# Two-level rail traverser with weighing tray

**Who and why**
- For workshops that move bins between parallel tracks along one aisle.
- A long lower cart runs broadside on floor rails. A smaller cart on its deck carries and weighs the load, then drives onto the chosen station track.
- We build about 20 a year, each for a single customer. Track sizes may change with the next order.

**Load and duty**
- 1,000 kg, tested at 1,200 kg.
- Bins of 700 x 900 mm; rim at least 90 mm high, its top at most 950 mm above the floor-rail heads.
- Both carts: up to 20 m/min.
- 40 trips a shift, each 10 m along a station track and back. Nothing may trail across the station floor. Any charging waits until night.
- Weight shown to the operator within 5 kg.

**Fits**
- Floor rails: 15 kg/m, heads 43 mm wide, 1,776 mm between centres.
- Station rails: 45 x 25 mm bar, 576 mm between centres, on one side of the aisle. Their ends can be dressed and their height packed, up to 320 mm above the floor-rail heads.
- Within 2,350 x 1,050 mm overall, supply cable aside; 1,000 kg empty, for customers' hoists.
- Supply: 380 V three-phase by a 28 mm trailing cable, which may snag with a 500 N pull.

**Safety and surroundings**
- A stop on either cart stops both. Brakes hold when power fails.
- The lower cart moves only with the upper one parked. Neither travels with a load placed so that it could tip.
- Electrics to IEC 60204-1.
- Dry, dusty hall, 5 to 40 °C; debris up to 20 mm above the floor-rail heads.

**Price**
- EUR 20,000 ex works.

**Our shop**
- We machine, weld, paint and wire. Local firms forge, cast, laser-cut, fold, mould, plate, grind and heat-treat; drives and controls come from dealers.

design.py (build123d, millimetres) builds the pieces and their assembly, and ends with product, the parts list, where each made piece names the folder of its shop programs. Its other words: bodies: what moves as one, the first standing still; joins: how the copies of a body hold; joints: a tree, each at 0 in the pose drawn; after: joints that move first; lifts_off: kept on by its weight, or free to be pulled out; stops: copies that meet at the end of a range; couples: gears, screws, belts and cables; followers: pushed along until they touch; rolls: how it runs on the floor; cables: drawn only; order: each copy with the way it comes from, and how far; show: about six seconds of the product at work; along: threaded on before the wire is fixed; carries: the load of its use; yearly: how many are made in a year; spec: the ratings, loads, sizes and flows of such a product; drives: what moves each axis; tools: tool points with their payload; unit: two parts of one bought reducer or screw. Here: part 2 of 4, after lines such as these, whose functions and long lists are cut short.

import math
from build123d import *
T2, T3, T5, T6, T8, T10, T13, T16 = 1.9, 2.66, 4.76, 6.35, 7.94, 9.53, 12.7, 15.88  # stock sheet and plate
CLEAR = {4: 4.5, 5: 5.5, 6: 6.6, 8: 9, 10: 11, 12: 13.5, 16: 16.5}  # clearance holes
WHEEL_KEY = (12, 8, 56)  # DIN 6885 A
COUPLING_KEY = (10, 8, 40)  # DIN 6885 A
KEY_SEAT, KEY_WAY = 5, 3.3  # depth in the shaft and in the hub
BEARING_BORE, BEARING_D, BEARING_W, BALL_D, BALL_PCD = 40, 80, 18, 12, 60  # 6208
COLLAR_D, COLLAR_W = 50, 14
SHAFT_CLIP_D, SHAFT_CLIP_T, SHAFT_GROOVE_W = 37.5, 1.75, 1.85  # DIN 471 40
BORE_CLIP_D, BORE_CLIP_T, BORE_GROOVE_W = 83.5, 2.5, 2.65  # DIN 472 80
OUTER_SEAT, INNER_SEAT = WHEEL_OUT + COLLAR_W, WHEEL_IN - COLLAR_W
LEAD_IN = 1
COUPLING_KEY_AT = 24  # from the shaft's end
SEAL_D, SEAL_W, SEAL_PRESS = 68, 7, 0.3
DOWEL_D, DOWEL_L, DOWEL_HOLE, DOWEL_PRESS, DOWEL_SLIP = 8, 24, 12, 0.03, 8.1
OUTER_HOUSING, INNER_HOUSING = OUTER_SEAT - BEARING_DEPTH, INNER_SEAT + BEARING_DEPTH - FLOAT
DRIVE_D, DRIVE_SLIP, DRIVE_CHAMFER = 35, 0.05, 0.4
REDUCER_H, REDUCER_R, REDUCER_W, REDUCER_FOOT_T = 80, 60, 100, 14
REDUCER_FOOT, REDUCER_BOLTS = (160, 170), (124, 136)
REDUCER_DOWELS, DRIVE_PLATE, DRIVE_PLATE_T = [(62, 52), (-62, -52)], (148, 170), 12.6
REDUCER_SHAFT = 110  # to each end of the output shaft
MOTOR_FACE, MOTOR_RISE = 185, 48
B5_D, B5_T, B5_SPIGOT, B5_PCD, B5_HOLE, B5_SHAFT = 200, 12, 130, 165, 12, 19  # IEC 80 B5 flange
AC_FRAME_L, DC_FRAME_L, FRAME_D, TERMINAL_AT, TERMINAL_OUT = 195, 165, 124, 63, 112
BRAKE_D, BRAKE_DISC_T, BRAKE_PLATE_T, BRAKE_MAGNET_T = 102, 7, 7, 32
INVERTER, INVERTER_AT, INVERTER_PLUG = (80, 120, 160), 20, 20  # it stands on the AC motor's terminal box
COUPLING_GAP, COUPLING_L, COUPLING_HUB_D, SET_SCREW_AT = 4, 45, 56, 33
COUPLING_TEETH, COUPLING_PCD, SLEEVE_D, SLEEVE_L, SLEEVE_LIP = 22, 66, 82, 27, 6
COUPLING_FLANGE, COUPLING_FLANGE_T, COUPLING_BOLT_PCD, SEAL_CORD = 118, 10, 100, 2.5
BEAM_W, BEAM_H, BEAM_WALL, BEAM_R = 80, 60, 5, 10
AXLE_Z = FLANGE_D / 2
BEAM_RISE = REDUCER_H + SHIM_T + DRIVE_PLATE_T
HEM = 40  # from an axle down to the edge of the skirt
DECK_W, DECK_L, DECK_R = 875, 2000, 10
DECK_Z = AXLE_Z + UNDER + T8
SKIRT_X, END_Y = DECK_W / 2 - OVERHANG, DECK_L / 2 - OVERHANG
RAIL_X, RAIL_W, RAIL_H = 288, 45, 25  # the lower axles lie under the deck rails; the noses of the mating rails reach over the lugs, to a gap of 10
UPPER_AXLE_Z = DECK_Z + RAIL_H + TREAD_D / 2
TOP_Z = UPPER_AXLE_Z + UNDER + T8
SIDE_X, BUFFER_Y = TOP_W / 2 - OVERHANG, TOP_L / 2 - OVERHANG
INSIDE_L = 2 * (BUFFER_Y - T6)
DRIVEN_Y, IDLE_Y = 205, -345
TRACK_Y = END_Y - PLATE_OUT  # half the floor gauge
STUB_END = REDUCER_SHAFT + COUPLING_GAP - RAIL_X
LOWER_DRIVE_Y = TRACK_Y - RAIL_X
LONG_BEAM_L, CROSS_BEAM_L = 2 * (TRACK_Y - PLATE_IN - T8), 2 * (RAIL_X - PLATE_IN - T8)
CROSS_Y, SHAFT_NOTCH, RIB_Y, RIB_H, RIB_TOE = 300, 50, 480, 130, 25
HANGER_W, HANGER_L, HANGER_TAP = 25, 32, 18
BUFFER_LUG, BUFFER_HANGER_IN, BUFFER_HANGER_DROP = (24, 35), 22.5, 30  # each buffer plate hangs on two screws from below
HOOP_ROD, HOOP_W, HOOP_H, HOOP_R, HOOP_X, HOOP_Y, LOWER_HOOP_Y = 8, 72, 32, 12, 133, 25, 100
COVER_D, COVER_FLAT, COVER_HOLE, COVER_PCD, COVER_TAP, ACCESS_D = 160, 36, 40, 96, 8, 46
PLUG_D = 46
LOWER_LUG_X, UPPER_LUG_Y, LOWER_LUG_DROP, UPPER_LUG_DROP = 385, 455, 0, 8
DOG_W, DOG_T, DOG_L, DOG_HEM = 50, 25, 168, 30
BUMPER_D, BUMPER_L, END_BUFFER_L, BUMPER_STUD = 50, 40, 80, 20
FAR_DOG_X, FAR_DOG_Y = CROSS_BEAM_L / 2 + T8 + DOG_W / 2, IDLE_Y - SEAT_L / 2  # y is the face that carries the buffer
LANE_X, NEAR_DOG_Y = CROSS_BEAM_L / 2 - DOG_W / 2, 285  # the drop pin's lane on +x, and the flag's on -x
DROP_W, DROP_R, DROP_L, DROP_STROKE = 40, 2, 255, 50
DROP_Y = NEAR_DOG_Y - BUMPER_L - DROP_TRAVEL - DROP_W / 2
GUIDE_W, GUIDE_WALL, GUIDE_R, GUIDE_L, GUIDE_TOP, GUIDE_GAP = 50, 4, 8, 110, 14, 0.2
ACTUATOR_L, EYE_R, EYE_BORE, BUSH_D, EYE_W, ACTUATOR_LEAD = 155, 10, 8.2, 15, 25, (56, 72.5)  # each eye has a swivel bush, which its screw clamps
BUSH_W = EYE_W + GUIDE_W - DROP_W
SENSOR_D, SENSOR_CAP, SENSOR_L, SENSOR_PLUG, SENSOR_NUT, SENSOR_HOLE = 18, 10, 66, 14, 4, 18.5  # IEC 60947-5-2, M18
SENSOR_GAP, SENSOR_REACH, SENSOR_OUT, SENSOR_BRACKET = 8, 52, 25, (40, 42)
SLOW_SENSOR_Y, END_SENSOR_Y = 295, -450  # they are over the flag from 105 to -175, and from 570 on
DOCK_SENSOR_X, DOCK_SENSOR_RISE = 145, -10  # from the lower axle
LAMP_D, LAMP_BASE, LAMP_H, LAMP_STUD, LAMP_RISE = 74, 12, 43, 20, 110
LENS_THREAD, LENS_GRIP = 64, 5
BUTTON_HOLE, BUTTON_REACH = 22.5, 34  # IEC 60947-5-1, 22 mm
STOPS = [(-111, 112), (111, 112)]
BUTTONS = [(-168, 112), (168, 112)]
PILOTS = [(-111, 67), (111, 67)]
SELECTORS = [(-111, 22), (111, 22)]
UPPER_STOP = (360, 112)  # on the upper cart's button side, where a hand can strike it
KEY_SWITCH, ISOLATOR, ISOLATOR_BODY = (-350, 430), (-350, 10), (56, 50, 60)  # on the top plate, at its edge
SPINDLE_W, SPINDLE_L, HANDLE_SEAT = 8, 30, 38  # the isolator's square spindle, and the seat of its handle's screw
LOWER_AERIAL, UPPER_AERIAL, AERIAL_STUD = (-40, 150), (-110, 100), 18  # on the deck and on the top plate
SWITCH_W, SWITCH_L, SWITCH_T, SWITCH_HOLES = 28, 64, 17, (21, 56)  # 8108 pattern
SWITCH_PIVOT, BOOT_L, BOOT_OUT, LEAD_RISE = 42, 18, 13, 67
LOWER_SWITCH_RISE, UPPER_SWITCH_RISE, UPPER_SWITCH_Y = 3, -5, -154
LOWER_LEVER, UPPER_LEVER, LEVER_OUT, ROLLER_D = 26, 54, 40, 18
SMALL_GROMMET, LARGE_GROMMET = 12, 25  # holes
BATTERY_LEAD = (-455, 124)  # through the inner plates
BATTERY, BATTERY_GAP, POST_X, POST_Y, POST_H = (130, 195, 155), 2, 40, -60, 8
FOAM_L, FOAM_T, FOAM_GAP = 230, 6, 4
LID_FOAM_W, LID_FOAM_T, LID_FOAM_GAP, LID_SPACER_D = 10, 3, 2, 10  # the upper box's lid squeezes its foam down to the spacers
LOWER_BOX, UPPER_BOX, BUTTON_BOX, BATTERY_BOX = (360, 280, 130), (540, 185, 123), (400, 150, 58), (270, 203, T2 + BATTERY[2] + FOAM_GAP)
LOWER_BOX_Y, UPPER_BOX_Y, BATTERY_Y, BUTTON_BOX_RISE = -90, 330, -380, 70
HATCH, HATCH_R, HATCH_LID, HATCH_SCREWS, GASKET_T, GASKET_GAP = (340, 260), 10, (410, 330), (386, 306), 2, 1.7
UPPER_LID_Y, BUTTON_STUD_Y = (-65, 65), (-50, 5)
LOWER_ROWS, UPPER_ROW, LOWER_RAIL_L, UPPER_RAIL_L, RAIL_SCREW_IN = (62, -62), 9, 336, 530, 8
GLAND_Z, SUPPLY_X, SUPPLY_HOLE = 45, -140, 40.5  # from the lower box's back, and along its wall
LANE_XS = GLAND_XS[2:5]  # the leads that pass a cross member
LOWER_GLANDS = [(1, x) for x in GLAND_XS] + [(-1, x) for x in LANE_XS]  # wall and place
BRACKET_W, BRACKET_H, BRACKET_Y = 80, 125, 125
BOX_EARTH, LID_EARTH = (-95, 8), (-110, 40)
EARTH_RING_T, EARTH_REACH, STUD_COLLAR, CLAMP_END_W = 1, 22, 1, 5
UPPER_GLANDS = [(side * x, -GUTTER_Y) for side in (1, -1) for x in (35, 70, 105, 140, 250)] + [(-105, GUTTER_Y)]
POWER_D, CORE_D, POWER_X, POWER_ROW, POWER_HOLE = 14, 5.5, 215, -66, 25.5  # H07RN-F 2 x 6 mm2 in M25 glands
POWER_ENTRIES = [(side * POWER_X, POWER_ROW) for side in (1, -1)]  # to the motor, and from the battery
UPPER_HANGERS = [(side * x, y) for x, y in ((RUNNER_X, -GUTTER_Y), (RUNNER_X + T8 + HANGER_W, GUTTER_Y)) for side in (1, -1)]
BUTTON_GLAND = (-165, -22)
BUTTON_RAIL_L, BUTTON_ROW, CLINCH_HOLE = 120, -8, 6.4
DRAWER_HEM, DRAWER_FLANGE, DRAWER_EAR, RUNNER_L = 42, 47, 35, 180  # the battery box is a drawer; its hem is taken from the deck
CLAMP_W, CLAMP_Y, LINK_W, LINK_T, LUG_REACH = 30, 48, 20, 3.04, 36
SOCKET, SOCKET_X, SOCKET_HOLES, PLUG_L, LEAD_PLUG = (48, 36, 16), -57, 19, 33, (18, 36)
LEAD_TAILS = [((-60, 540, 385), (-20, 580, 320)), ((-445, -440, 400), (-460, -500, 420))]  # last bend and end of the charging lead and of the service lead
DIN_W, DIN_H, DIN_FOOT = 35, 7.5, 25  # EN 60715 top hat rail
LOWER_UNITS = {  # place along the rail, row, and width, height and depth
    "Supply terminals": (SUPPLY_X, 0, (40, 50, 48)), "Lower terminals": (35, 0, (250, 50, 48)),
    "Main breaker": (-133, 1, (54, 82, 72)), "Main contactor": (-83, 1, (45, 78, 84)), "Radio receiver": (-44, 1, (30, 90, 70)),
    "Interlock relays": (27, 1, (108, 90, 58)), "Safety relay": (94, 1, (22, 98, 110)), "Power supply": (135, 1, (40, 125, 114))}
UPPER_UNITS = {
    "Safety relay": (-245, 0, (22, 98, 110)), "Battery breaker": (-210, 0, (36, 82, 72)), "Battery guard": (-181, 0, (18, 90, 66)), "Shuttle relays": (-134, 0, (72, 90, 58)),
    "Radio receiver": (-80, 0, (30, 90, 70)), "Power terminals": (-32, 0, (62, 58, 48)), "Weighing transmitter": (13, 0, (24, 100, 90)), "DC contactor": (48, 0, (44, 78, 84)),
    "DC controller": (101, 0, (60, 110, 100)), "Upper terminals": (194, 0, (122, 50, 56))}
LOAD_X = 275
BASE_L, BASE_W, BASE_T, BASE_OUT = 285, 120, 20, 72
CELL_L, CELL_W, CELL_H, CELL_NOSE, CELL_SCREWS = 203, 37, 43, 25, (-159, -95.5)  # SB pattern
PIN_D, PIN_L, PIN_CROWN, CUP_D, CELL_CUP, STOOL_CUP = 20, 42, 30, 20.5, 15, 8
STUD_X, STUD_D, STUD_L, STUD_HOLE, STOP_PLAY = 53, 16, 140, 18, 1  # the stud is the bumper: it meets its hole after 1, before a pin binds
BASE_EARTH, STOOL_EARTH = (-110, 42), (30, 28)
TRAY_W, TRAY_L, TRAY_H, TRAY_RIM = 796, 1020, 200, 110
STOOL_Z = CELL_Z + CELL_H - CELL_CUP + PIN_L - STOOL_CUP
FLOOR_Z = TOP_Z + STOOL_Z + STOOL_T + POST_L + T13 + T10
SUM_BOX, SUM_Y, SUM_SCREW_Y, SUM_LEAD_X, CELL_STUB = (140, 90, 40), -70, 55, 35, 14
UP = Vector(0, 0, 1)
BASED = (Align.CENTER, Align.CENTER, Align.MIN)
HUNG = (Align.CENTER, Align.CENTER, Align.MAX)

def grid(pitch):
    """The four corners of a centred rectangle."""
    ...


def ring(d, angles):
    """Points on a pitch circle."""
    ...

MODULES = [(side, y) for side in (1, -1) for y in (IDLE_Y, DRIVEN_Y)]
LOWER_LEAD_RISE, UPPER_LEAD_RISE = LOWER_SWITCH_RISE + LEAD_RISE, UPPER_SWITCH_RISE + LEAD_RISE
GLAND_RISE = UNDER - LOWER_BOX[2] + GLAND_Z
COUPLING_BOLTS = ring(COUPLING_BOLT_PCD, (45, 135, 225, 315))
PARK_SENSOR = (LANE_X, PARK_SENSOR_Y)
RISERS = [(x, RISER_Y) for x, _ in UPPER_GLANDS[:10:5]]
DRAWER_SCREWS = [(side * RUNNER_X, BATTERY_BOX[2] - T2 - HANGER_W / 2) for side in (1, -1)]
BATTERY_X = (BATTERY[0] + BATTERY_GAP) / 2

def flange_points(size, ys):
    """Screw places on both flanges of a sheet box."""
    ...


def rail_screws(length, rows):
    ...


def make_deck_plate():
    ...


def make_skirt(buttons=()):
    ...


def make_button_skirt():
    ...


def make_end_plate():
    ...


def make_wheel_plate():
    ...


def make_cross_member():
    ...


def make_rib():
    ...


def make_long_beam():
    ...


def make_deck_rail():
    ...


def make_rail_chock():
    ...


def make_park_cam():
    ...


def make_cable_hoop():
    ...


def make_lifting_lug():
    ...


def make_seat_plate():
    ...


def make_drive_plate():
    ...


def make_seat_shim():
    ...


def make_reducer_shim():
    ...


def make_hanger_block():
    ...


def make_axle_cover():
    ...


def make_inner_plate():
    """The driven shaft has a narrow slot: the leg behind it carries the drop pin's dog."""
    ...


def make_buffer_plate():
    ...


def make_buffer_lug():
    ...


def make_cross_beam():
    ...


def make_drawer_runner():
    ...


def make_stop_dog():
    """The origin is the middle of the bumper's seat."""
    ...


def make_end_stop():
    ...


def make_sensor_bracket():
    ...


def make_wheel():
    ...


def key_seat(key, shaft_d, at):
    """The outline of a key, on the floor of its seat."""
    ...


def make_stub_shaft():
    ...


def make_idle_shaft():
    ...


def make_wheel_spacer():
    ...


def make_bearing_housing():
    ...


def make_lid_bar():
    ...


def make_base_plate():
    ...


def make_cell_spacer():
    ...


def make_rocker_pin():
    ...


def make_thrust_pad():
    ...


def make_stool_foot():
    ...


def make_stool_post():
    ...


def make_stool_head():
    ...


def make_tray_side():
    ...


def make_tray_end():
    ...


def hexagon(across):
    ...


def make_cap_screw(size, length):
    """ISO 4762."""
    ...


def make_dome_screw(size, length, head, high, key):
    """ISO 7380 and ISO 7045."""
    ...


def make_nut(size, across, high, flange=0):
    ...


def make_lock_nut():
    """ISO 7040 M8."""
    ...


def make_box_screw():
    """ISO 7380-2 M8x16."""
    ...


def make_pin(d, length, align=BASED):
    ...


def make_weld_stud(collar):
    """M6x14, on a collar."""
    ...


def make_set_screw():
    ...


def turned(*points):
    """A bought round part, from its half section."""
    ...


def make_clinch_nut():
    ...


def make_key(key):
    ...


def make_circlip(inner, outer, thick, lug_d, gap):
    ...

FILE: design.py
# ---------------------------------------------------------------- bought: bearings, seals and couplings
def make_bearing_inner_ring():
    bore = BEARING_BORE / 2
    blank = turned((bore + 1, 0), (26, 0), (26, BEARING_W), (bore + 1, BEARING_W), (bore, BEARING_W - 1), (bore, 1))
    with BuildPart() as part:
        add(blank)
        with Locations((0, 0, BEARING_W / 2)):
            Torus(BALL_PCD / 2, BALL_D / 2 + 0.05, mode=Mode.SUBTRACT)
    return part.part


def make_bearing_outer_ring():
    out = BEARING_D / 2
    blank = turned((26.05, 0.6), (34, 0.6), (34, 0), (out - 1, 0), (out, 1), (out, BEARING_W - 1), (out - 1, BEARING_W), (34, BEARING_W), (34, BEARING_W - 0.6), (26.05, BEARING_W - 0.6))
    with BuildPart() as part:
        add(blank)
        with Locations((0, 0, BEARING_W / 2)):
            Torus(BALL_PCD / 2, BALL_D / 2)
    return part.part


def make_end_cap():
    out = (SEAL_D + SEAL_PRESS) / 2
    return turned((out - 3, 0), (out, 0), (out, SEAL_W), (0, SEAL_W), (0, SEAL_W - 2), (out - 3, SEAL_W - 2))


def make_shaft_seal():
    out, lip = (SEAL_D + SEAL_PRESS) / 2, BEARING_BORE / 2 - SEAL_PRESS
    return turned((out - 3, 0), (out, 0), (out, SEAL_W), (lip + 2, SEAL_W), (lip, 2.5), (lip, 1.5), (lip + 3, 1), (lip + 4, SEAL_W - 2), (out - 3, SEAL_W - 2))


def make_cover_plug():
    """A flat cap whose barb catches behind the cover."""
    hole = COVER_HOLE / 2
    return turned((0, 1.5), (PLUG_D / 2 - 1, 1.5), (PLUG_D / 2, 0), (hole, 0), (hole, -T13), (hole + 0.6, -T13), (hole - 0.5, -T13 - 3), (hole - 1.5, -T13 - 3), (hole - 1.5, -0.5), (0, -0.5))


def coupling_teeth(play=0):
    step, root, tip = 360 / COUPLING_TEETH, COUPLING_PCD - 7 + 2 * play, COUPLING_PCD + 6 + 2 * play
    flanks = ((root, -0.32 - play / 10), (tip, -0.13 - play / 10), (tip, 0.13 + play / 10), (root, 0.32 + play / 10))
    with BuildSketch() as teeth:
        Polygon(*[ring(d, [90 + (k + part) * step])[0] for k in range(COUPLING_TEETH) for d, part in flanks], align=None)
    return teeth.sketch


def coupling_hub(rigid):
    """z = 0 is the shaft's end. A rigid hub has a flange; the other has crowned teeth for its sleeve."""
    with BuildPart() as part:
        Cylinder(COUPLING_HUB_D / 2, COUPLING_L, align=BASED)
        if rigid:
            with Locations((0, 0, -COUPLING_GAP / 2)):
                Cylinder(COUPLING_FLANGE / 2, COUPLING_FLANGE_T, align=BASED)
            with Locations(*COUPLING_BOLTS):
                Hole(8.1 / 2)
        else:
            extrude(Plane.XY.offset(3) * coupling_teeth(), amount=14)
        Hole(DRIVE_D / 2)
        Box(COUPLING_KEY[0], DRIVE_D / 2 + KEY_WAY, 2 * COUPLING_L, align=(Align.CENTER, Align.MIN, Align.CENTER), mode=Mode.SUBTRACT)
        with Locations(Plane.YZ.shift_origin((0, 0, SET_SCREW_AT))):
            Cylinder(8 / 2, COUPLING_HUB_D, align=BASED, mode=Mode.SUBTRACT)
    return part.part


def make_coupling_hub():
    return coupling_hub(False)


def make_rigid_hub():
    return coupling_hub(True)


def make_coupling_sleeve():
    """z = 0 is the face of its flange."""
    with BuildPart() as part:
        Cylinder(COUPLING_FLANGE / 2, COUPLING_FLANGE_T, align=BASED)
        Cylinder(SLEEVE_D / 2, SLEEVE_L, align=BASED)
        chamfer(part.edges().sort_by(Axis.Z)[-1], 2)
        extrude(Plane((0, SLEEVE_D / 2 - 1, SLEEVE_L - 10), z_dir=(0, 1, 0)) * hexagon(7), amount=8)  # grease nipple
        extrude(coupling_teeth(0.1), amount=SLEEVE_L - SLEEVE_LIP, mode=Mode.SUBTRACT)
        Hole(COUPLING_HUB_D / 2 + 0.4)
        with Locations((0, 0, SLEEVE_L - SLEEVE_LIP / 2)):
            Cylinder(COUPLING_HUB_D / 2 + 0.84 * SEAL_CORD, 1.4 * SEAL_CORD, mode=Mode.SUBTRACT)
        with Locations(*COUPLING_BOLTS):
            Hole(8.1 / 2)
    return part.part


def make_coupling_seal():
    with BuildPart() as part:
        Torus((COUPLING_HUB_D + SEAL_CORD) / 2, SEAL_CORD / 2)
    return part.part


def make_bumper(length):
    rim = BUMPER_D / 2
    return turned((0, -BUMPER_STUD), (4.4, -BUMPER_STUD), (5, 0.6 - BUMPER_STUD), (5, 0), (rim, 0), (rim, 4), (rim - 2, length - 4), (rim - 6, length), (0, length))


def make_actuator_case():
    """It hangs from its eye, which lies along x; the motor stands toward -y."""
    out, drop = ACTUATOR_LEAD
    with BuildPart() as part:
        with BuildSketch(Plane.YZ):
            SlotCenterPoint((0, -8), (0, 0), 2 * EYE_R)
            Circle(EYE_BORE / 2, mode=Mode.SUBTRACT)
        extrude(amount=EYE_W / 2, both=True)
        with BuildSketch(Plane.XY.offset(-15)):  # gears
            SlotCenterPoint((0, -19), (0, 0), 40)
        extrude(amount=-27)
        with Locations((0, 0, -15)):
            Cylinder(16, ACTUATOR_L - 35, align=HUNG)
        with Locations((0, -38, -15)):
            Cylinder(17, 95, align=HUNG)
        extrude(Plane((0, -out, -drop), z_dir=(0, 1, 0)) * hexagon(10), amount=4)
        with Locations((0, 0, -69)):
            Cylinder(13.1, DROP_STROKE + 10, align=HUNG, mode=Mode.SUBTRACT)
            Cylinder(10.1, ACTUATOR_L, align=HUNG, mode=Mode.SUBTRACT)
    return part.part


def make_actuator_rod():
    end = -ACTUATOR_L - EYE_R
    blank = turned((0, -69), (13, -69), (13, -79), (10, -79), (10, end), (0, end))
    with BuildPart() as part:
        add(blank)
        with Locations(Plane.YZ.shift_origin((0, 0, -ACTUATOR_L))):
            Cylinder(BUSH_D / 2, BUSH_W)
            Hole(EYE_BORE / 2)
    return part.part


# ---------------------------------------------------------------- bought: reducer and motors
MOTOR_SEAT = Plane((-MOTOR_FACE, MOTOR_RISE, 0), (0, 0, -1), (1, 0, 0))
B5_HOLES = ring(B5_PCD, (45, 135, 225, 315))
GEAR_D, GEAR_W, QUILL_D, QUILL_L = 100, 36, 32, 148


def reducer_outline(wall):
    top = REDUCER_H - wall
    with BuildSketch() as outline:
        Circle(REDUCER_R - wall)
        Polygon((REDUCER_R - wall, 0), (REDUCER_R - wall, top), (-90, top), (-105, top + 22), (wall - 155, top + 22), (wall - 155, wall - 12), (-115, wall - REDUCER_R), (0, wall - REDUCER_R), align=None)
    return outline.sketch


def make_reducer_case():
    with BuildPart() as part:
        extrude(reducer_outline(0), amount=REDUCER_W / 2, both=True)
        with Locations((0, REDUCER_H, 0)):
            Box(REDUCER_FOOT[0], REDUCER_FOOT_T, REDUCER_FOOT[1], align=(Align.CENTER, Align.MAX, Align.CENTER))
        for place, d, proud in (((0, 0), 90, 8), ((-78, -14), 56, 4), ((-112, MOTOR_RISE), 52, 4)):  # bearing covers of the three stages
            with Locations(place):
                Cylinder(d / 2, REDUCER_W + 2 * proud)
        with Locations(MOTOR_SEAT):
            Cylinder(B5_D / 2, B5_T, align=BASED)
            Cylinder(REDUCER_W / 2 - 2, 40, align=BASED)
            Cylinder(B5_SPIGOT / 2, 4, align=BASED, mode=Mode.SUBTRACT)
            Cylinder(QUILL_D / 2 + 0.05, 60, align=BASED, mode=Mode.SUBTRACT)
            with Locations(*B5_HOLES):
                Cylinder(10 / 2, B5_T, align=BASED, mode=Mode.SUBTRACT)
        extrude(Plane((-130, REDUCER_H + 22, 0), z_dir=(0, 1, 0)) * hexagon(19), amount=9)  # breather
        extrude(Plane((REDUCER_R, 30, 0), z_dir=(1, 0, 0)) * hexagon(19), amount=7)  # oil plug
        extrude(reducer_outline(7), amount=REDUCER_W / 2 - 10, both=True, mode=Mode.SUBTRACT)
        with Locations(MOTOR_SEAT.offset(48.1)):  # inner bearing of the input shaft
            Box(REDUCER_W - 10, 50, 12, align=BASED)
            Cylinder(10.05, 12, align=BASED, mode=Mode.SUBTRACT)
        Hole(BEARING_BORE / 2 + 0.05)
        with Locations(*[Plane((x, REDUCER_H, z), z_dir=(0, 1, 0)) for x, z in grid(REDUCER_BOLTS)]):
            Hole(CLEAR[10] / 2, depth=REDUCER_FOOT_T)
        with Locations(*[Plane((x, REDUCER_H, z), z_dir=(0, 1, 0)) for x, z in REDUCER_DOWELS]):
            CounterSinkHole(DOWEL_SLIP / 2, DOWEL_SLIP / 2 + LEAD_IN, DOWEL_L - DOWEL_HOLE, 90)
    return part.part


def make_reducer_output():
    with BuildPart() as part:
        Cylinder((DRIVE_D - DRIVE_SLIP) / 2, 2 * REDUCER_SHAFT)
        chamfer(part.edges().filter_by(GeomType.CIRCLE), LEAD_IN)
        Cylinder(BEARING_BORE / 2, REDUCER_W + 22)
        Cylinder(COLLAR_D / 2, REDUCER_W - 20.2)
        Cylinder(GEAR_D / 2, GEAR_W)
        for side in (1, -1):
            extrude(key_seat(COUPLING_KEY, DRIVE_D, side * (REDUCER_SHAFT - COUPLING_KEY_AT)), amount=COUPLING_KEY[1], mode=Mode.SUBTRACT)
    return part.part


def make_reducer_input():
    blank = turned((B5_SHAFT / 2, 5), (QUILL_D / 2, 5), (QUILL_D / 2, 37.1), (20, 37.1), (20, 48), (10, 48), (10, QUILL_L - 20), (15, QUILL_L - 20), (12, QUILL_L), (0, QUILL_L), (0, 43), (B5_SHAFT / 2, 43))
    with BuildPart() as part:
        add(blank)
        Box(6, B5_SHAFT / 2 + 2.8, 43, align=(Align.CENTER, Align.MIN, Align.MIN), mode=Mode.SUBTRACT)
    return part.part


def make_motor_stator(length, fins, gland):
    with BuildPart() as part:
        Cylinder(B5_D / 2, B5_T, align=HUNG)
        Cylinder(B5_SPIGOT / 2, 3.5, align=BASED)
        Cylinder(FRAME_D / 2, length, align=HUNG)
        if fins:
            with BuildSketch(Plane.XY.offset(-30)):
                with PolarLocations(FRAME_D / 2 + 4, fins):
                    Rectangle(11.9, 3)
            extrude(amount=30 - length)
        with Locations((-TERMINAL_OUT + 12, 0, -TERMINAL_AT)):
            Box(50, 70, 70, align=(Align.MIN, Align.CENTER, Align.CENTER))
        if gland:
            extrude(Plane((-TERMINAL_OUT, 0, -TERMINAL_AT), z_dir=(1, 0, 0)) * hexagon(30), amount=12)  # M25
        with Locations((0, 0, -40)):
            Cylinder(35.4, length - 65, align=HUNG, mode=Mode.SUBTRACT)
        Hole(10.05)
        with Locations(*B5_HOLES):
            Hole(B5_HOLE / 2)
    return part.part


INVERTER_FACE = 12 - TERMINAL_OUT - INVERTER[0]
INVERTER_PLUGS = [RAIL_X - MOTOR_FACE - x for x in LANE_XS[1:]]  # control and power, from the motor's face


def make_inverter():
    with BuildPart() as part:
        with Locations((INVERTER_FACE, 0, -INVERTER_AT)):
            Box(*INVERTER, align=(Align.MIN, Align.CENTER, Align.MAX))
            fillet(part.edges().filter_by(Axis.X), 8)
        with BuildSketch(Plane.XY.offset(-INVERTER_AT - 10)):  # cooling fins
            with Locations((INVERTER_FACE + INVERTER[0] / 2, 0)):
                with GridLocations(10, 0, 7, 1):
                    Rectangle(3, INVERTER[1] + 20)
        extrude(amount=20 - INVERTER[2])
        with Locations(*[Plane((INVERTER_FACE, 0, -z), z_dir=(-1, 0, 0)) for z in INVERTER_PLUGS]):
            Cylinder(12, INVERTER_PLUG, align=BASED)
    return part.part


def make_motor_rotor(length, tail):
    blank = turned((0, 40), (B5_SHAFT / 2 - 1, 40), (B5_SHAFT / 2, 39), (B5_SHAFT / 2, 4), (10, 4), (10, -40.1), (35, -40.1), (35, 25.1 - length), (10, 25.1 - length), (10, -length - tail), (0, -length - tail))
    with BuildPart() as part:
        add(blank)
        with Locations((0, 0, 6)):
            Box(6, B5_SHAFT / 2 + 2.5, 32, align=(Align.CENTER, Align.MIN, Align.MIN))
    return part.part


BRAKE_POSTS = ring(90, (0, 120, 240))
BRAKE_L = BRAKE_DISC_T + BRAKE_PLATE_T + BRAKE_MAGNET_T


def make_brake_disc():
    return turned((10, -1), (18, -1), (18, 0), (38, 0), (38, -BRAKE_DISC_T), (18, -BRAKE_DISC_T), (18, -18), (10, -18))


def make_brake_plate():
    with BuildPart() as part:
        with BuildSketch(Plane.XY.offset(-BRAKE_DISC_T)):
            Circle(BRAKE_D / 2)
            Circle(20, mode=Mode.SUBTRACT)
            with Locations(*BRAKE_POSTS):
                Circle(4.1, mode=Mode.SUBTRACT)
        extrude(amount=0.3 - BRAKE_PLATE_T)
    return part.part


def make_brake_magnet():
    with BuildPart() as part:
        with BuildSketch(Plane.XY.offset(-BRAKE_L)):
            Circle(BRAKE_D / 2)
            Circle(20, mode=Mode.SUBTRACT)
        extrude(amount=BRAKE_MAGNET_T)
        with Locations(*BRAKE_POSTS):
            Cylinder(4, BRAKE_L + 3, align=HUNG)
    return part.part


def make_motor_fan():
    with BuildPart() as part:
        with BuildSketch(Plane.XY.offset(-BRAKE_L - 6)):
            Circle(16)
            with PolarLocations(38, 9):
                Rectangle(50, 2)
            Circle(10, mode=Mode.SUBTRACT)
        extrude(amount=-24)
    return part.part


def make_motor_cowl(inside_d, length, slots):
    with BuildPart() as part:
        with Locations((0, 0, 15)):
            Cylinder(inside_d / 2 + 1.2, length + 16.2, align=HUNG)
            fillet(part.edges().sort_by(Axis.Z)[0], 3)
            Cylinder(inside_d / 2, length + 15, align=HUNG, mode=Mode.SUBTRACT)
        if slots:
            with BuildSketch(Plane.XY.offset(-length)):
                with PolarLocations(42, slots):
                    Rectangle(40, 6)
            extrude(amount=-2, mode=Mode.SUBTRACT)
        with Locations(Plane((0, 0, BRAKE_MAGNET_T / 2 - BRAKE_L), z_dir=(-1, 0, 0))):
            Cylinder(5, inside_d, align=BASED, mode=Mode.SUBTRACT)
    return part.part


# ---------------------------------------------------------------- bought: electrical parts
def make_lamp_base():
    return turned((3.5, -LAMP_STUD), (8, -LAMP_STUD), (8, 0), (LAMP_D / 2, 0), (LAMP_D / 2, LAMP_BASE - 2), (LAMP_D / 2 - 2, LAMP_BASE), (LENS_THREAD / 2, LAMP_BASE),
                  (LENS_THREAD / 2, LAMP_BASE + LENS_GRIP), (12, LAMP_BASE + LENS_GRIP), (10, LAMP_H - 12), (0, LAMP_H - 10), (0, -10), (3.5, -10))


def make_lamp_lens():
    with BuildPart() as part:
        with Locations((0, 0, LAMP_BASE)):
            Cone(LAMP_D / 2 - 2, LAMP_D / 2 - 5, LAMP_H - LAMP_BASE, align=BASED)
            fillet(part.edges().sort_by(Axis.Z)[-1], 7)
            Cone(LAMP_D / 2 - 5, LAMP_D / 2 - 8, LAMP_H - LAMP_BASE - 4, align=BASED, mode=Mode.SUBTRACT)
            Cylinder(LENS_THREAD / 2, LENS_GRIP, align=BASED, mode=Mode.SUBTRACT)
        for rise in (6, 13, 20):
            with Locations((0, 0, LAMP_BASE + rise)):
                Torus(LAMP_D / 2 - 2.3 - rise / 11, 1.2)
    return part.part


def make_button_body():
    return turned((0, -BUTTON_REACH), (11, -BUTTON_REACH), (11, 0), (15, 0), (15, 8), (13, 11), (10.6, 11), (10.6, 6), (0, 6))


def make_button_cap():
    return turned((0, 6), (10.5, 6), (10.5, 15), (9, 16), (0, 16))


def make_stop_mushroom():
    return turned((0, 6), (10.5, 6), (10.5, 22), (20, 24), (20, 31), (16, 35), (8, 37), (0, 37.5))


def make_selector_handle():
    with BuildPart() as part:
        with Locations((0, 0, 6)):
            Cylinder(10.5, 8, align=BASED)
            Box(6, 20, 22, align=BASED)
        fillet(part.faces().sort_by(Axis.Z)[-1].edges(), 2)
    return part.part


def make_key_switch():
    """With its key taken out."""
    blank = turned((0, -BUTTON_REACH), (11, -BUTTON_REACH), (11, 0), (15, 0), (15, 8), (13, 11), (8, 11), (8, 15), (7, 16), (0, 16))
    with BuildPart() as part:
        add(blank)
        Box(2, 8, 16, align=BASED, mode=Mode.SUBTRACT)
    return part.part


def make_pilot_lamp():
    return turned((0, -BUTTON_REACH), (11, -BUTTON_REACH), (11, 0), (14.5, 0), (14.5, 9), (12, 13), (6, 15), (0, 15.5))


def make_isolator_body():
    """Its neck passes the top plate from below."""
    with BuildPart() as part:
        Box(*ISOLATOR_BODY, align=HUNG)
        fillet(part.edges().filter_by(Axis.Z), 6)
        Cylinder(22 / 2, 16, align=BASED)
        Box(SPINDLE_W, SPINDLE_W, SPINDLE_L, align=BASED)
        with Locations((0, 0, SPINDLE_L)):
            Hole(3 / 2, depth=14)
    return part.part


def make_isolator_handle():
    with BuildPart() as part:
        with BuildSketch(Plane.XY.offset(18)):
            Circle(11)
            SlotOverall(60, 10)
        extrude(amount=24)
        Box(SPINDLE_W + 0.2, SPINDLE_W + 0.2, SPINDLE_L, align=BASED, mode=Mode.SUBTRACT)
        with Locations((0, 0, HANDLE_SEAT + 4)):
            CounterBoreHole(3.4 / 2, 6.5 / 2, 4)
        with Locations(Plane((22, 0, 33), z_dir=(0, 1, 0))):  # for a padlock
            Hole(7 / 2)
    return part.part


def make_sensor():
    """The origin is its sensing face; the lead's plug is screwed on its tail."""
    r = SENSOR_D / 2
    return turned((0, 0), (r - 1, 0), (r - 1, SENSOR_CAP), (r, SENSOR_CAP), (r, SENSOR_L), (7, SENSOR_L), (7, SENSOR_L + SENSOR_PLUG), (0, SENSOR_L + SENSOR_PLUG))


def make_battery_socket():
    with BuildPart() as part:
        Box(*SOCKET, align=BASED)
        fillet(part.edges().filter_by(Axis.X), 2)
        with Locations((SOCKET[0] / 2, 4, SOCKET[2] / 2)):  # the mouth lies off the middle, as its key
            Box(30, 22, 10, mode=Mode.SUBTRACT)
        with Locations((0, SOCKET_HOLES / 2), (0, -SOCKET_HOLES / 2)):
            Hole(3.4 / 2)
    return part.part


def make_battery_plug():
    with BuildPart() as part:
        with Locations((SOCKET[0] / 2, 0, SOCKET[2] / 2)):
            Box(PLUG_L, SOCKET[1], SOCKET[2] - 1, align=(Align.MIN, Align.CENTER, Align.CENTER))
            fillet(part.edges().filter_by(Axis.X), 2)
            with Locations((0, 4)):
                Box(29, 22, 10)
    return part.part


def make_lead_plug():
    """A keyed plug with shrouded contacts; its lead enters from +z."""
    r, length = LEAD_PLUG[0] / 2, LEAD_PLUG[1]
    blank = turned((0, 8), (r - 2, 8), (r - 2, 0), (r, 0), (r, 12), (r - 1.5, 12), (r - 1.5, length - 10), (4.5, length), (3.05, length), (3.05, length - 8), (0, length - 8))
    with BuildPart() as part:
        add(blank)
        with Locations((r - 2, 0, 0)):
            Box(2, 2, 8, align=BASED)
    return part.part


def make_switch_case():
    with BuildPart() as part:
        with BuildSketch():
            RectangleRounded(SWITCH_W, SWITCH_L, 2)
        extrude(amount=SWITCH_T)
        with Locations(*grid(SWITCH_HOLES)):
            Hole(4.3 / 2)
    return part.part


def make_switch_cover():
    with BuildPart() as part:
        with BuildSketch(Plane.XY.offset(SWITCH_T)):
            Rectangle(SWITCH_W - 1, SWITCH_L - 2)
            with Locations(*grid((SWITCH_W, SWITCH_L))):
                RectangleRounded(16.5, 17.5, 4, mode=Mode.SUBTRACT)
        extrude(amount=9)
        chamfer(part.faces().sort_by(Axis.Z)[-1].edges(), 1)
    return part.part


def make_switch_head():
    with BuildPart() as part:
        with Locations((0, -SWITCH_PIVOT, 2)):
            Box(20, 2 * SWITCH_PIVOT - SWITCH_L, 22, align=BASED)
            fillet(part.edges().filter_by(Axis.Z).group_by(Axis.Y)[0], 4)
            Cylinder(7, 28, align=BASED)
        with Locations((0, -SWITCH_PIVOT, 10)):
            Cylinder(3.55, 20, align=BASED, mode=Mode.SUBTRACT)
            Cylinder(5.5, 4.2, align=BASED, mode=Mode.SUBTRACT)
    return part.part


def make_switch_spindle():
    return turned((0, 10.1), (5.4, 10.1), (5.4, 14.1), (3.5, 14.1), (3.5, 30.2), (7, 30.2), (7, LEVER_OUT), (2.5, LEVER_OUT), (2.5, LEVER_OUT + 2.5), (4.5, LEVER_OUT + 2.5), (4.5, LEVER_OUT + 6), (0, LEVER_OUT + 6))


def make_switch_lever():
    """Slotted, so that its length is set at the spindle; the origin is the roller's axis."""
    with BuildPart() as part:
        with BuildSketch():
            SlotCenterPoint((0, 32), (0, 0), 11)
            SlotCenterPoint((0, 40), (0, 17), 5, mode=Mode.SUBTRACT)
        extrude(amount=2.5)
        Cylinder(2.5, 8, align=HUNG)
    return part.part


def make_switch_roller():
    return turned((2.5, -0.3), (ROLLER_D / 2 - 1, -0.3), (ROLLER_D / 2, -1.3), (ROLLER_D / 2, -6.3), (ROLLER_D / 2 - 1, -7.3), (2.5, -7.3))


def make_switch_boot():
    return turned((0, 0), (9, 0), (9, 7), (7, 8), (5, BOOT_L), (2.6, BOOT_L), (2.6, 8), (0, 8))


def make_grommet(hole, bore):
    lip = hole / 2 + 2.5
    return turned((bore / 2, -3), (hole / 2 - 0.5, -3), (hole / 2 + 0.8, 0), (hole / 2, 0), (hole / 2, T8), (lip, T8), (lip - 1, T8 + 2), (bore / 2, T8 + 2))


def make_gland(thread, bore, across, high, shank):
    dome = turned((bore / 2, -shank), (thread / 2, -shank), (thread / 2, 0), (0.4 * across, 0), (0.4 * across, 0.22 * high), (0.56 * across, 0.22 * high), (0.56 * across, 0.78 * high), (0.4 * across, high), (bore / 2, high))
    with BuildPart() as part:
        add(dome)
        extrude(hexagon(across), amount=0.14 * high)
        Hole(bore / 2)
    return part.part


def make_din_rail(length):
    with BuildPart() as part:
        with BuildSketch(Plane.YZ):
            with BuildLine():
                half = Polyline((0, 0), (DIN_FOOT / 2 + 1, 0), (DIN_FOOT / 2 + 1, DIN_H - 1), (DIN_W / 2, DIN_H - 1), (DIN_W / 2, DIN_H), (DIN_FOOT / 2, DIN_H), (DIN_FOOT / 2, 1), (0, 1))
                mirror(half, about=Plane.YZ)
            make_face()
        extrude(amount=length / 2, both=True)
        with Locations(*rail_screws(length, [0])):
            Hole(CLEAR[5] / 2)
    return part.part


def make_din_unit(size, terminals=True):
    """A device that snaps on the rail, with a row of screw terminals on each shoulder."""
    width, height, depth = size
    poles = max(2, min(int(width // 12), 12))
    with BuildPart() as part:
        with BuildSketch(Plane.YZ):
            with BuildLine():
                half = Polyline((0, 0), (DIN_W / 2, 0), (DIN_W / 2, -1), (DIN_W / 2 - 0.6, -1), (DIN_W / 2, -4), (height / 2, -4), (height / 2, depth - 6), (height / 2 - 14, depth - 6), (height / 2 - 14, depth), (0, depth))
                mirror(half, about=Plane.YZ)
            make_face()
        extrude(amount=width / 2, both=True)
        if terminals:
            with BuildSketch(Plane.XY.offset(depth - 6)):
                with GridLocations(width / poles, height - 14, poles, 2):
                    Circle(3)
            extrude(amount=-5, mode=Mode.SUBTRACT)
    return part.part


def make_battery():
    with BuildPart() as part:
        with BuildSketch():
            RectangleRounded(BATTERY[0], BATTERY[1], 6)
        extrude(amount=BATTERY[2])
        with Locations((-POST_X, POST_Y, BATTERY[2]), (POST_X, POST_Y, BATTERY[2])):
            Cylinder(8, POST_H, align=BASED)
            Cylinder(6 / 2, 2 * POST_H, mode=Mode.SUBTRACT)
    return part.part


def make_cable_lug(barrel, thick=LINK_T, reach=LUG_REACH):
    """A ring with the cable's barrel, or with the fuse's body, toward +y."""
    with BuildPart() as part:
        with BuildSketch():
            with Locations((0, 7)):
                SlotCenterToCenter(14, 14, rotation=90)
        extrude(amount=thick)
        with Locations((0, 12, 0)):
            Box(barrel[0], reach - 12, barrel[1], align=(Align.CENTER, Align.MIN, Align.MIN))
        Hole(CLEAR[6] / 2)
    return part.part


def make_battery_pad():
    with BuildPart() as part:
        Box(FOAM_L, CLAMP_W, FOAM_T, align=HUNG)
    return part.part


def make_lid_foam():
    with BuildPart() as part:
        with BuildSketch():
            Rectangle(UPPER_BOX[0] + 2 * LID_FOAM_W, UPPER_BOX[1])
            Rectangle(UPPER_BOX[0], UPPER_BOX[1] - 2 * LID_FOAM_W, mode=Mode.SUBTRACT)
        extrude(amount=-LID_FOAM_T)
    return part.part


def make_lid_spacer():
    bore, rim = CLEAR[5] / 2, LID_SPACER_D / 2
    return turned((bore, 0), (rim, 0), (rim, LID_FOAM_GAP), (bore, LID_FOAM_GAP))


def make_aerial():
    return turned((2.5, -AERIAL_STUD), (8, -AERIAL_STUD), (8, 0), (23, 0), (23, 10), (19, 18), (0, 18), (0, -6), (2.5, -6))


def make_load_cell():
    with BuildPart() as part:
        with Locations((CELL_NOSE, 0, 0)):
            Box(CELL_L, CELL_W, CELL_H, align=(Align.MAX, Align.CENTER, Align.MIN))
        with Locations(*[Plane((-50, side * CELL_W / 2, CELL_H / 2), z_dir=(0, side, 0)) for side in (1, -1)]):  # gauge pockets
            Cylinder(14, 6, align=HUNG, mode=Mode.SUBTRACT)
        extrude(Plane((CELL_NOSE - CELL_L, 0, CELL_H / 2), z_dir=(-1, 0, 0)) * hexagon(14), amount=CELL_STUB)
        with Locations((0, 0, CELL_H)):
            Cylinder(CUP_D / 2, CELL_CUP, align=HUNG, mode=Mode.SUBTRACT)
        with Locations(*[(x, 0) for x in CELL_SCREWS]):
            Hole(CLEAR[12] / 2)
    return part.part


def make_summing_box():
    length, width, high = SUM_BOX
    with BuildPart() as part:
        with BuildSketch():
            RectangleRounded(length, width, 6)
        extrude(amount=high)
        Box(24, 2 * SUM_SCREW_Y + 16, 2, align=BASED)
        for x, y in grid((2 * SUM_LEAD_X, width)):
            extrude(Plane((x, y, high / 2), z_dir=(0, y, 0)) * hexagon(14), amount=CELL_STUB)
        for side in (1, -1):
            extrude(Plane((side * length / 2, 0, high / 2), z_dir=(side, 0, 0)) * hexagon(14), amount=CELL_STUB)
        with Locations((0, SUM_SCREW_Y), (0, -SUM_SCREW_Y)):
            Hole(CLEAR[5] / 2)
    return part.part


# ---------------------------------------------------------------- places
def upright(origin, out):
    """z along out, y up."""
    return Location(Plane(origin, UP.cross(Vector(out)), out))


def facing(origin, way):
    return Location(Plane(origin, z_dir=way))


FLIP = Rot(0, 180, 0)
SIDES, ENDS = (1, -1), (-1, 1)
DECK_UNDER, TOP_UNDER = DECK_Z - T8, TOP_Z - T8

# Wheels 1 and 2 drive the lower cart, 3 and 4 the upper; 5 and 6 idle under the lower, 7 and 8 under the upper
WHEELS = [at for x, y in ((RAIL_X, DRIVEN_Y), (-RAIL_X, IDLE_Y)) for at in (
    *[upright((x, end * TRACK_Y, AXLE_Z), (0, end, 0)) for end in ENDS], *[upright((side * RAIL_X, y, UPPER_AXLE_Z), (side, 0, 0)) for side in SIDES])]
HOUSINGS = [at * seat for at in WHEELS for seat in (Pos(0, 0, OUTER_HOUSING), Pos(0, 0, INNER_HOUSING) * FLIP)]
BEARINGS = [at * seat for at in WHEELS for seat in (Pos(0, 0, OUTER_SEAT), Pos(0, 0, INNER_SEAT) * FLIP)]
SEALED, CAPPED = [2, 4, 6, 8], [1, 3, 5, 7, *range(9, 17)]  # housings
DRIVES = [upright((RAIL_X, LOWER_DRIVE_Y, AXLE_Z), (0, -1, 0)), upright((0, DRIVEN_Y, UPPER_AXLE_Z), (1, 0, 0))]
MOTORS = [at * Location(MOTOR_SEAT) for at in DRIVES]
BRAKES = [at * Pos(0, 0, -length) for at, length in zip(MOTORS, (AC_FRAME_L, DC_FRAME_L))]
COUPLINGS = [at * turn * Pos(0, 0, REDUCER_SHAFT + COUPLING_GAP / 2) for at in DRIVES for turn in (Rot(), FLIP)] + [WHEELS[0] * Pos(0, 0, STUB_END - COUPLING_GAP / 2)]
HALVES = [at * turn for at in COUPLINGS for turn in (FLIP, Rot())]
HUBS = [at * Pos(0, 0, COUPLING_GAP / 2) for at in HALVES]
RIGID, CROWNED = [2, 9], [1, *range(3, 9), 10]  # halves: the floating shaft has the rigid ones

def overhead(height, thickness):
    return Location(Plane((0, height + thickness, 0), (1, 0, 0), (0, -1, 0)))


SKIRTS = [upright((side * (SKIRT_X - T6), 0, AXLE_Z), (side, 0, 0)) for side in SIDES]
END_PLATES = [upright((0, end * (END_Y - T8), AXLE_Z), (0, end, 0)) for end in ENDS]
WHEEL_PLATES = [upright((0, end * LONG_BEAM_L / 2, AXLE_Z), (0, end, 0)) for end in ENDS]
CROSS_MEMBERS = [upright((0, end * CROSS_Y + T8 / 2, AXLE_Z), (0, -1, 0)) for end in ENDS]
SIDE_PLATES = [upright((x, 0, UPPER_AXLE_Z), (1, 0, 0)) for x in (SIDE_X - T8, -SIDE_X)]
INNER_PLATES = [upright((x, 0, UPPER_AXLE_Z), (1, 0, 0)) for x in (CROSS_BEAM_L / 2, -CROSS_BEAM_L / 2 - T8)]
BUFFER_PLATES = [upright((0, end * (BUFFER_Y - T6), UPPER_AXLE_Z), (0, end, 0)) for end in ENDS]
LUGS = [upright((side * LOWER_LUG_X - end * T10 / 2, end * END_Y, DECK_UNDER - LOWER_LUG_DROP), (end, 0, 0)) for end in ENDS for side in SIDES]
LUGS += [upright((side * SIDE_X, end * UPPER_LUG_Y + side * T10 / 2, TOP_UNDER - UPPER_LUG_DROP), (0, -side, 0)) for side in SIDES for end in ENDS]
HOOPS = [Location((RAIL_X, LOWER_HOOP_Y, AXLE_Z + BEAM_RISE), (0, 0, 90))] + [Pos(x, DRIVEN_Y + y, UPPER_AXLE_Z + BEAM_RISE) for x, y in grid((2 * HOOP_X, 2 * HOOP_Y))]

LAMPS = [at * Pos(0, LAMP_RISE, T6) for at in SKIRTS + BUFFER_PLATES]
STOP_PLACES, BUTTON_PLACES, PILOT_PLACES, SELECTOR_PLACES = ([SKIRTS[1] * Pos(x, y, T6) for x, y in places] for places in (STOPS, BUTTONS, PILOTS, SELECTORS))
UPPER_STOP_PLACE, KEY_PLACE, ISOLATOR_PLACE = SIDE_PLATES[1] * Pos(*UPPER_STOP) * FLIP, Pos(*KEY_SWITCH, TOP_Z), Pos(*ISOLATOR, TOP_UNDER)
BUTTON_NUTS = [at * Pos(0, 0, -T6) * FLIP for at in STOP_PLACES + BUTTON_PLACES + PILOT_PLACES + SELECTOR_PLACES]
BUTTON_NUTS += [at * Pos(0, 0, -T8) * FLIP for at in (UPPER_STOP_PLACE, KEY_PLACE)] + [ISOLATOR_PLACE * Pos(0, 0, T8)]
AERIALS = [Pos(*LOWER_AERIAL, DECK_Z), Pos(*UPPER_AERIAL, TOP_Z)]
SWITCHES = [at * Pos(0, LOWER_SWITCH_RISE, T8) for at in END_PLATES] + [upright((side * SIDE_X, UPPER_SWITCH_Y, UPPER_AXLE_Z + UPPER_SWITCH_RISE), (side, 0, 0)) for side in SIDES]
ROLLERS = [at * Pos(0, -SWITCH_PIVOT - length, LEVER_OUT) for at, length in zip(SWITCHES, (LOWER_LEVER, LOWER_LEVER, UPPER_LEVER, UPPER_LEVER))]
SMALL_GROMMETS = [at * Pos(0, LOWER_LEAD_RISE) for at in END_PLATES + WHEEL_PLATES]
SMALL_GROMMETS += [upright((side * x, UPPER_SWITCH_Y, UPPER_AXLE_Z + UPPER_LEAD_RISE), (side, 0, 0)) for x in (SIDE_X - T8, CROSS_BEAM_L / 2) for side in SIDES] + [Pos(x, y, TOP_UNDER) for x, y in RISERS]
LARGE_GROMMETS = [at * Pos(x, GLAND_RISE) for at in CROSS_MEMBERS for x in LANE_XS]
LARGE_GROMMETS += [upright((side * CROSS_BEAM_L / 2, BATTERY_LEAD[0], UPPER_AXLE_Z + BATTERY_LEAD[1]), (side, 0, 0)) for side in SIDES]

# Dogs 1 and 2 meet the end stops, dog 3 the drop pin. Sensors 1 and 2 find the dock, 3 sees the parked cart's flag, 4 and 5 see the deck flag
BUMPER_Z = DECK_Z + DOG_HEM + BUMPER_D / 2
DOGS = [upright((side * FAR_DOG_X, FAR_DOG_Y, BUMPER_Z), (0, 1, 0)) for side in SIDES] + [upright((LANE_X, NEAR_DOG_Y, BUMPER_Z), (0, -1, 0))]
EYE_Z = DECK_UNDER - HANGER_W / 2
EYES = [upright((LANE_X - width / 2 - HANGER_L, DROP_Y, z), (1, 0, 0)) for width, z in ((GUIDE_W, EYE_Z), (DROP_W, EYE_Z - ACTUATOR_L))]
ACTUATOR = Pos(LANE_X - GUIDE_W / 2 - HANGER_L - EYE_W / 2, DROP_Y, EYE_Z)
BRACKETS = [Pos(side * DOCK_SENSOR_X, SENSOR_OUT - LONG_BEAM_L / 2, AXLE_Z + DOCK_SENSOR_RISE) for side in ENDS]
BRACKETS += [Location((-LANE_X, y, UPPER_AXLE_Z - HEM), (0, 0, -90)) for y in (SLOW_SENSOR_Y, END_SENSOR_Y)]
SENSOR_SEATS = [(at, SENSOR_REACH, T6) for at in BRACKETS]  # the near face of the wall, how far the sensor stands out of it, and its thickness
SENSOR_SEATS.insert(2, (Pos(*PARK_SENSOR, DECK_Z) * FLIP, DOG_HEM - SENSOR_GAP, T8))
SENSORS = [at * Pos(0, 0, -reach) for at, reach, _ in SENSOR_SEATS]
SENSOR_NUTS = [at * seat for at, _, wall in SENSOR_SEATS for seat in (FLIP, Pos(0, 0, wall))]

LOWER_PAN = Pos(0, LOWER_BOX_Y, DECK_UNDER - LOWER_BOX[2])
LOWER_LID = Pos(0, LOWER_BOX_Y, DECK_Z + GASKET_GAP)
UPPER_PAN = Location(Plane((0, UPPER_BOX_Y, UPPER_AXLE_Z - HEM + UPPER_BOX[1] / 2), (1, 0, 0), (0, 1, 0)))
UPPER_LID = UPPER_PAN * Pos(0, 0, UPPER_BOX[2] + LID_FOAM_GAP)
BUTTON_PAN = SKIRTS[1] * Pos(0, BUTTON_BOX_RISE, -BUTTON_BOX[2])
BATTERY_PAN = Pos(0, BATTERY_Y, DECK_Z + DRAWER_HEM)
CABLE_BRACKET = upright((SUPPLY_X, BRACKET_Y, AXLE_Z), (0, 1, 0))
BOX_HANGERS = [UPPER_PAN * Pos(x, y) * FLIP for x, y in UPPER_HANGERS]
BUFFER_HANGERS = [Location((side * (SIDE_X - T8 - HANGER_W / 2), end * (INSIDE_L / 2 - BUFFER_HANGER_IN), UPPER_AXLE_Z - BUFFER_HANGER_DROP), (0, 0, 90 + 90 * end)) for end in ENDS for side in SIDES]
RUNNERS = [BATTERY_PAN * upright((x, T2 - BATTERY_BOX[1] / 2, z), (0, 1, 0)) for x, z in DRAWER_SCREWS]
BOX_SCREWS = [at * Pos(0, 0, -wall) * FLIP for places, wall in ((BOX_HANGERS, T2), (BUFFER_HANGERS, T8), (RUNNERS, T2)) for at in places]
BUTTON_STUDS = [BUTTON_PAN * Pos(x, y, BUTTON_BOX[2]) * FLIP for x, y in flange_points(BUTTON_BOX, BUTTON_STUD_Y)]
EARTH_STUDS = [LOWER_PAN * Location((*BOX_EARTH, T3), (0, 0, 90)), LOWER_LID * Pos(*LID_EARTH) * Rot(180, 0, 0)]
RAIL_FIXINGS = [(pan * Pos(x, y), wall) for pan, wall, length, rows in ((LOWER_PAN, T3, LOWER_RAIL_L, LOWER_ROWS), (BUTTON_PAN, T2, BUTTON_RAIL_L, [BUTTON_ROW]), (UPPER_PAN, T2, UPPER_RAIL_L, [UPPER_ROW]))
                for x, y in rail_screws(length, rows)]
LID_FIXINGS = [(pan * Pos(x, y, size[2] - T2), T2 + lid) for pan, lid, size, ys in ((UPPER_PAN, LID_FOAM_GAP + T2, UPPER_BOX, UPPER_LID_Y), (BATTERY_PAN, T5, BATTERY_BOX, [CLAMP_Y])) for x, y in flange_points(size, ys)]


def on_wall(side, x):
    return LOWER_PAN * upright((x, side * LOWER_BOX[1] / 2, GLAND_Z), (0, side, 0))


GLANDS = [on_wall(*at) for at in LOWER_GLANDS] + [BUTTON_PAN * Pos(*BUTTON_GLAND) * FLIP] + [UPPER_PAN * Pos(*at) * FLIP for at in UPPER_GLANDS]
GLAND_WALLS = [T3] * len(LOWER_GLANDS) + [T2] * (1 + len(UPPER_GLANDS))
SUPPLY_GLANDS = [on_wall(1, SUPPLY_X), CABLE_BRACKET * Pos(0, GLAND_RISE, T8)]
POWER_GLANDS = [UPPER_PAN * Pos(*at) * FLIP for at in POWER_ENTRIES]


def lower_unit(name):
    return LOWER_PAN * Pos(LOWER_UNITS[name][0], LOWER_ROWS[LOWER_UNITS[name][1]], T3 + DIN_H)


def upper_unit(name):
    return UPPER_PAN * Pos(UPPER_UNITS[name][0], UPPER_ROW, T2 + DIN_H)


END_CLAMPS = [unit(name) * Pos(end * (units[name][2][0] + CLAMP_END_W) / 2, 0) for unit, units, names in (
    (lower_unit, LOWER_UNITS, ("Supply terminals", "Lower terminals")), (lower_unit, LOWER_UNITS, ("Main breaker", "Power supply")), (upper_unit, UPPER_UNITS, ("Safety relay", "Upper terminals")))
    for end, name in zip(ENDS, names)]
BATTERY_TOP = BATTERY_PAN * Pos(0, POST_Y, T2 + BATTERY[2] + POST_H)
BATTERY_LUGS = [BATTERY_TOP * Location((side * (BATTERY_X + POST_X), 0, 0), (0, 0, side * 90)) for side in SIDES]
SOCKET_PLACE = upright((SOCKET_X, IDLE_Y - BEAM_W / 2, TOP_UNDER - BEAM_H / 2), (0, -1, 0))
LEAD_PLUGS = [facing(end, Vector(bend) - Vector(end)) for bend, end in LEAD_TAILS]
MODULE_PLACES = [Location((side * LOAD_X, y, TOP_Z), (0, 0, 90 - 90 * side)) for side, y in MODULES]
STRAP_ENDS = [at * seat for at in MODULE_PLACES for seat in (Location((*BASE_EARTH, BASE_T), (0, 0, -90)), Location((*STOOL_EARTH, STOOL_Z), (0, 0, 90)) * FLIP)]
EARTH_LUGS = [at * Pos(0, 0, STUD_COLLAR) for at in EARTH_STUDS] + STRAP_ENDS
TRAY_TOP = FLOOR_Z + TRAY_RIM

if __name__ == "__main__":
    sheet_screw, cover_screw, housing_screw = make_cap_screw(5, 10), make_cap_screw(6, 14), make_cap_screw(12, 35)
    motor_screw, box_screw, small_screw = make_cap_screw(10, 25), make_box_screw(), make_cap_screw(6, 10)
    base_screw, cell_screw, reducer_screw = make_cap_screw(12, 30), make_cap_screw(12, 70), make_cap_screw(10, 30)
    tray_screw, switch_screw = make_dome_screw(10, 20, 17.5, 5.5, 6), make_dome_screw(4, 25, 8, 3.1, 3)
    thin_nut, stud_nut, long_nut, lock_nut = make_nut(16, 24, 8), make_nut(6, 10, 6, 14.2), make_nut(STUD_D, 24, 48), make_nut(STUD_D, 24, 20.3, 34.5)
    flange_screw, flange_nut, hatch_screw, socket_screw = make_cap_screw(8, 30), make_lock_nut(), make_dome_screw(6, 14, 10.5, 3.3, 4), make_cap_screw(3, 20)
    weld_nut, button_nut, supply_nut, clinch_nut = make_nut(12, 19, 17, 29.5), make_nut(22, 27, 5), make_nut(40, 46, 6), make_clinch_nut()
    dowel, weld_stud, stop_stud, set_screw = make_pin(DOWEL_D, DOWEL_L), make_weld_stud(8.5), make_pin(STUD_D, STUD_L, HUNG), make_set_screw()
    wheel_key, coupling_key = make_key(WHEEL_KEY), make_key(COUPLING_KEY)
    shaft_clip, bore_clip = make_circlip(SHAFT_CLIP_D, 45.5, SHAFT_CLIP_T, 46.2, 12), make_circlip(72, BORE_CLIP_D, BORE_CLIP_T, 72, 12)
    end_plate, wheel_plate, cross_member, rib, long_beam = make_end_plate(), make_wheel_plate(), make_cross_member(), make_rib(), make_long_beam()
    deck_rail, chock, cam, lug, seat_plate = make_deck_rail(), make_rail_chock(), make_park_cam(), make_lifting_lug(), make_seat_plate()
    drive_plate, hanger, cover, plug = make_drive_plate(), make_hanger_block(), make_axle_cover(), make_cover_plug()
    seat_shim, reducer_shim = make_seat_shim(), make_reducer_shim()
    inner, buffer_plate, cross_beam = make_inner_plate(), make_buffer_plate(), make_cross_beam()
    wheel, stub_shaft, idle_shaft, spacer, housing = make_wheel(), make_stub_shaft(), make_idle_shaft(), make_wheel_spacer(), make_bearing_housing()
    inner_ring, outer_ring, end_cap, shaft_seal = make_bearing_inner_ring(), make_bearing_outer_ring(), make_end_cap(), make_shaft_seal()
    hub, rigid_hub, sleeve, sleeve_seal = make_coupling_hub(), make_rigid_hub(), make_coupling_sleeve(), make_coupling_seal()
    dog, end_buffer, end_stop = make_stop_dog(), make_bumper(END_BUFFER_L), make_end_stop()
    sensor, sensor_nut, sensor_bracket = make_sensor(), make_nut(SENSOR_D, 24, SENSOR_NUT), make_sensor_bracket()
    buffer_lug, runner, pilot_lamp, selector_handle, lead_plug = make_buffer_lug(), make_drawer_runner(), make_pilot_lamp(), make_selector_handle(), make_lead_plug()
    reducer_case, reducer_input, reducer_output = make_reducer_case(), make_reducer_input(), make_reducer_output()
    brake_disc, brake_plate, brake_magnet = make_brake_disc(), make_brake_plate(), make_brake_magnet()
    lamp_base, lamp_lens, button_body, button_cap, mushroom = make_lamp_base(), make_lamp_lens(), make_button_body(), make_button_cap(), make_stop_mushroom()
    switch_case, switch_cover, switch_head, switch_boot = make_switch_case(), make_switch_cover(), make_switch_head(), make_switch_boot()
    spindle, lever, roller = make_switch_spindle(), make_switch_lever(), make_switch_roller()
    small_grommet, large_grommet = make_grommet(SMALL_GROMMET, 7), make_grommet(LARGE_GROMMET, 16)
    gland, supply_gland = make_gland(16, 10.2, 19, 25, 8), make_gland(40, 28.4, 46, 44, 15)
    power_gland, power_nut = make_gland(25, POWER_D + 0.4, 30, 34, 10), make_nut(25, 30, 5)
    lower_rail, safety_relay, receiver, battery = make_din_rail(LOWER_RAIL_L), make_din_unit(LOWER_UNITS["Safety relay"][2]), make_din_unit(LOWER_UNITS["Radio receiver"][2]), make_battery()
    hoop, thrust_pad, aerial = make_cable_hoop(), make_thrust_pad(), make_aerial()
    lid_bar, lid_spacer = make_lid_bar(), make_lid_spacer()
    earth_stud, earth_lug, end_clamp = make_weld_stud(15), make_cable_lug((6, 5), EARTH_RING_T, EARTH_REACH), make_din_unit((CLAMP_END_W, 48, 30), False)
    base_plate, cell_spacer, load_cell, rocker_pin = make_base_plate(), make_cell_spacer(), make_load_cell(), make_rocker_pin()
    stool_foot, stool_post, stool_head, tray_side, tray_end = make_stool_foot(), make_stool_post(), make_stool_head(), make_tray_side(), make_tray_end()

    assembly = Compound(children=[
        Pos(0, 0, DECK_UNDER) * make_deck_plate(),  # Deck plate-1
        SKIRTS[0] * make_skirt(),  # Skirt-1
        SKIRTS[1] * make_button_skirt(),  # Button skirt-1
        *[at * end_plate for at in END_PLATES],  # End plate
        *[at * wheel_plate for at in WHEEL_PLATES],  # Wheel plate
        *[at * cross_member for at in CROSS_MEMBERS],  # Cross member
        *[upright((side * (RAIL_X + BEAM_W / 2), end * RIB_Y + side * T8 / 2, DECK_UNDER), (0, -side, 0)) * rib for side in SIDES for end in ENDS],  # Rib
        *[upright((side * RAIL_X, 0, DECK_UNDER - BEAM_H / 2), (0, 1, 0)) * long_beam for side in SIDES],  # Long beam
        *[Pos(side * RAIL_X, 0, DECK_Z) * deck_rail for side in SIDES],  # Deck rail
        *[Pos(side * RAIL_X, DECK_L / 2, DECK_Z + RAIL_H) * chock for side in SIDES],  # Rail chock
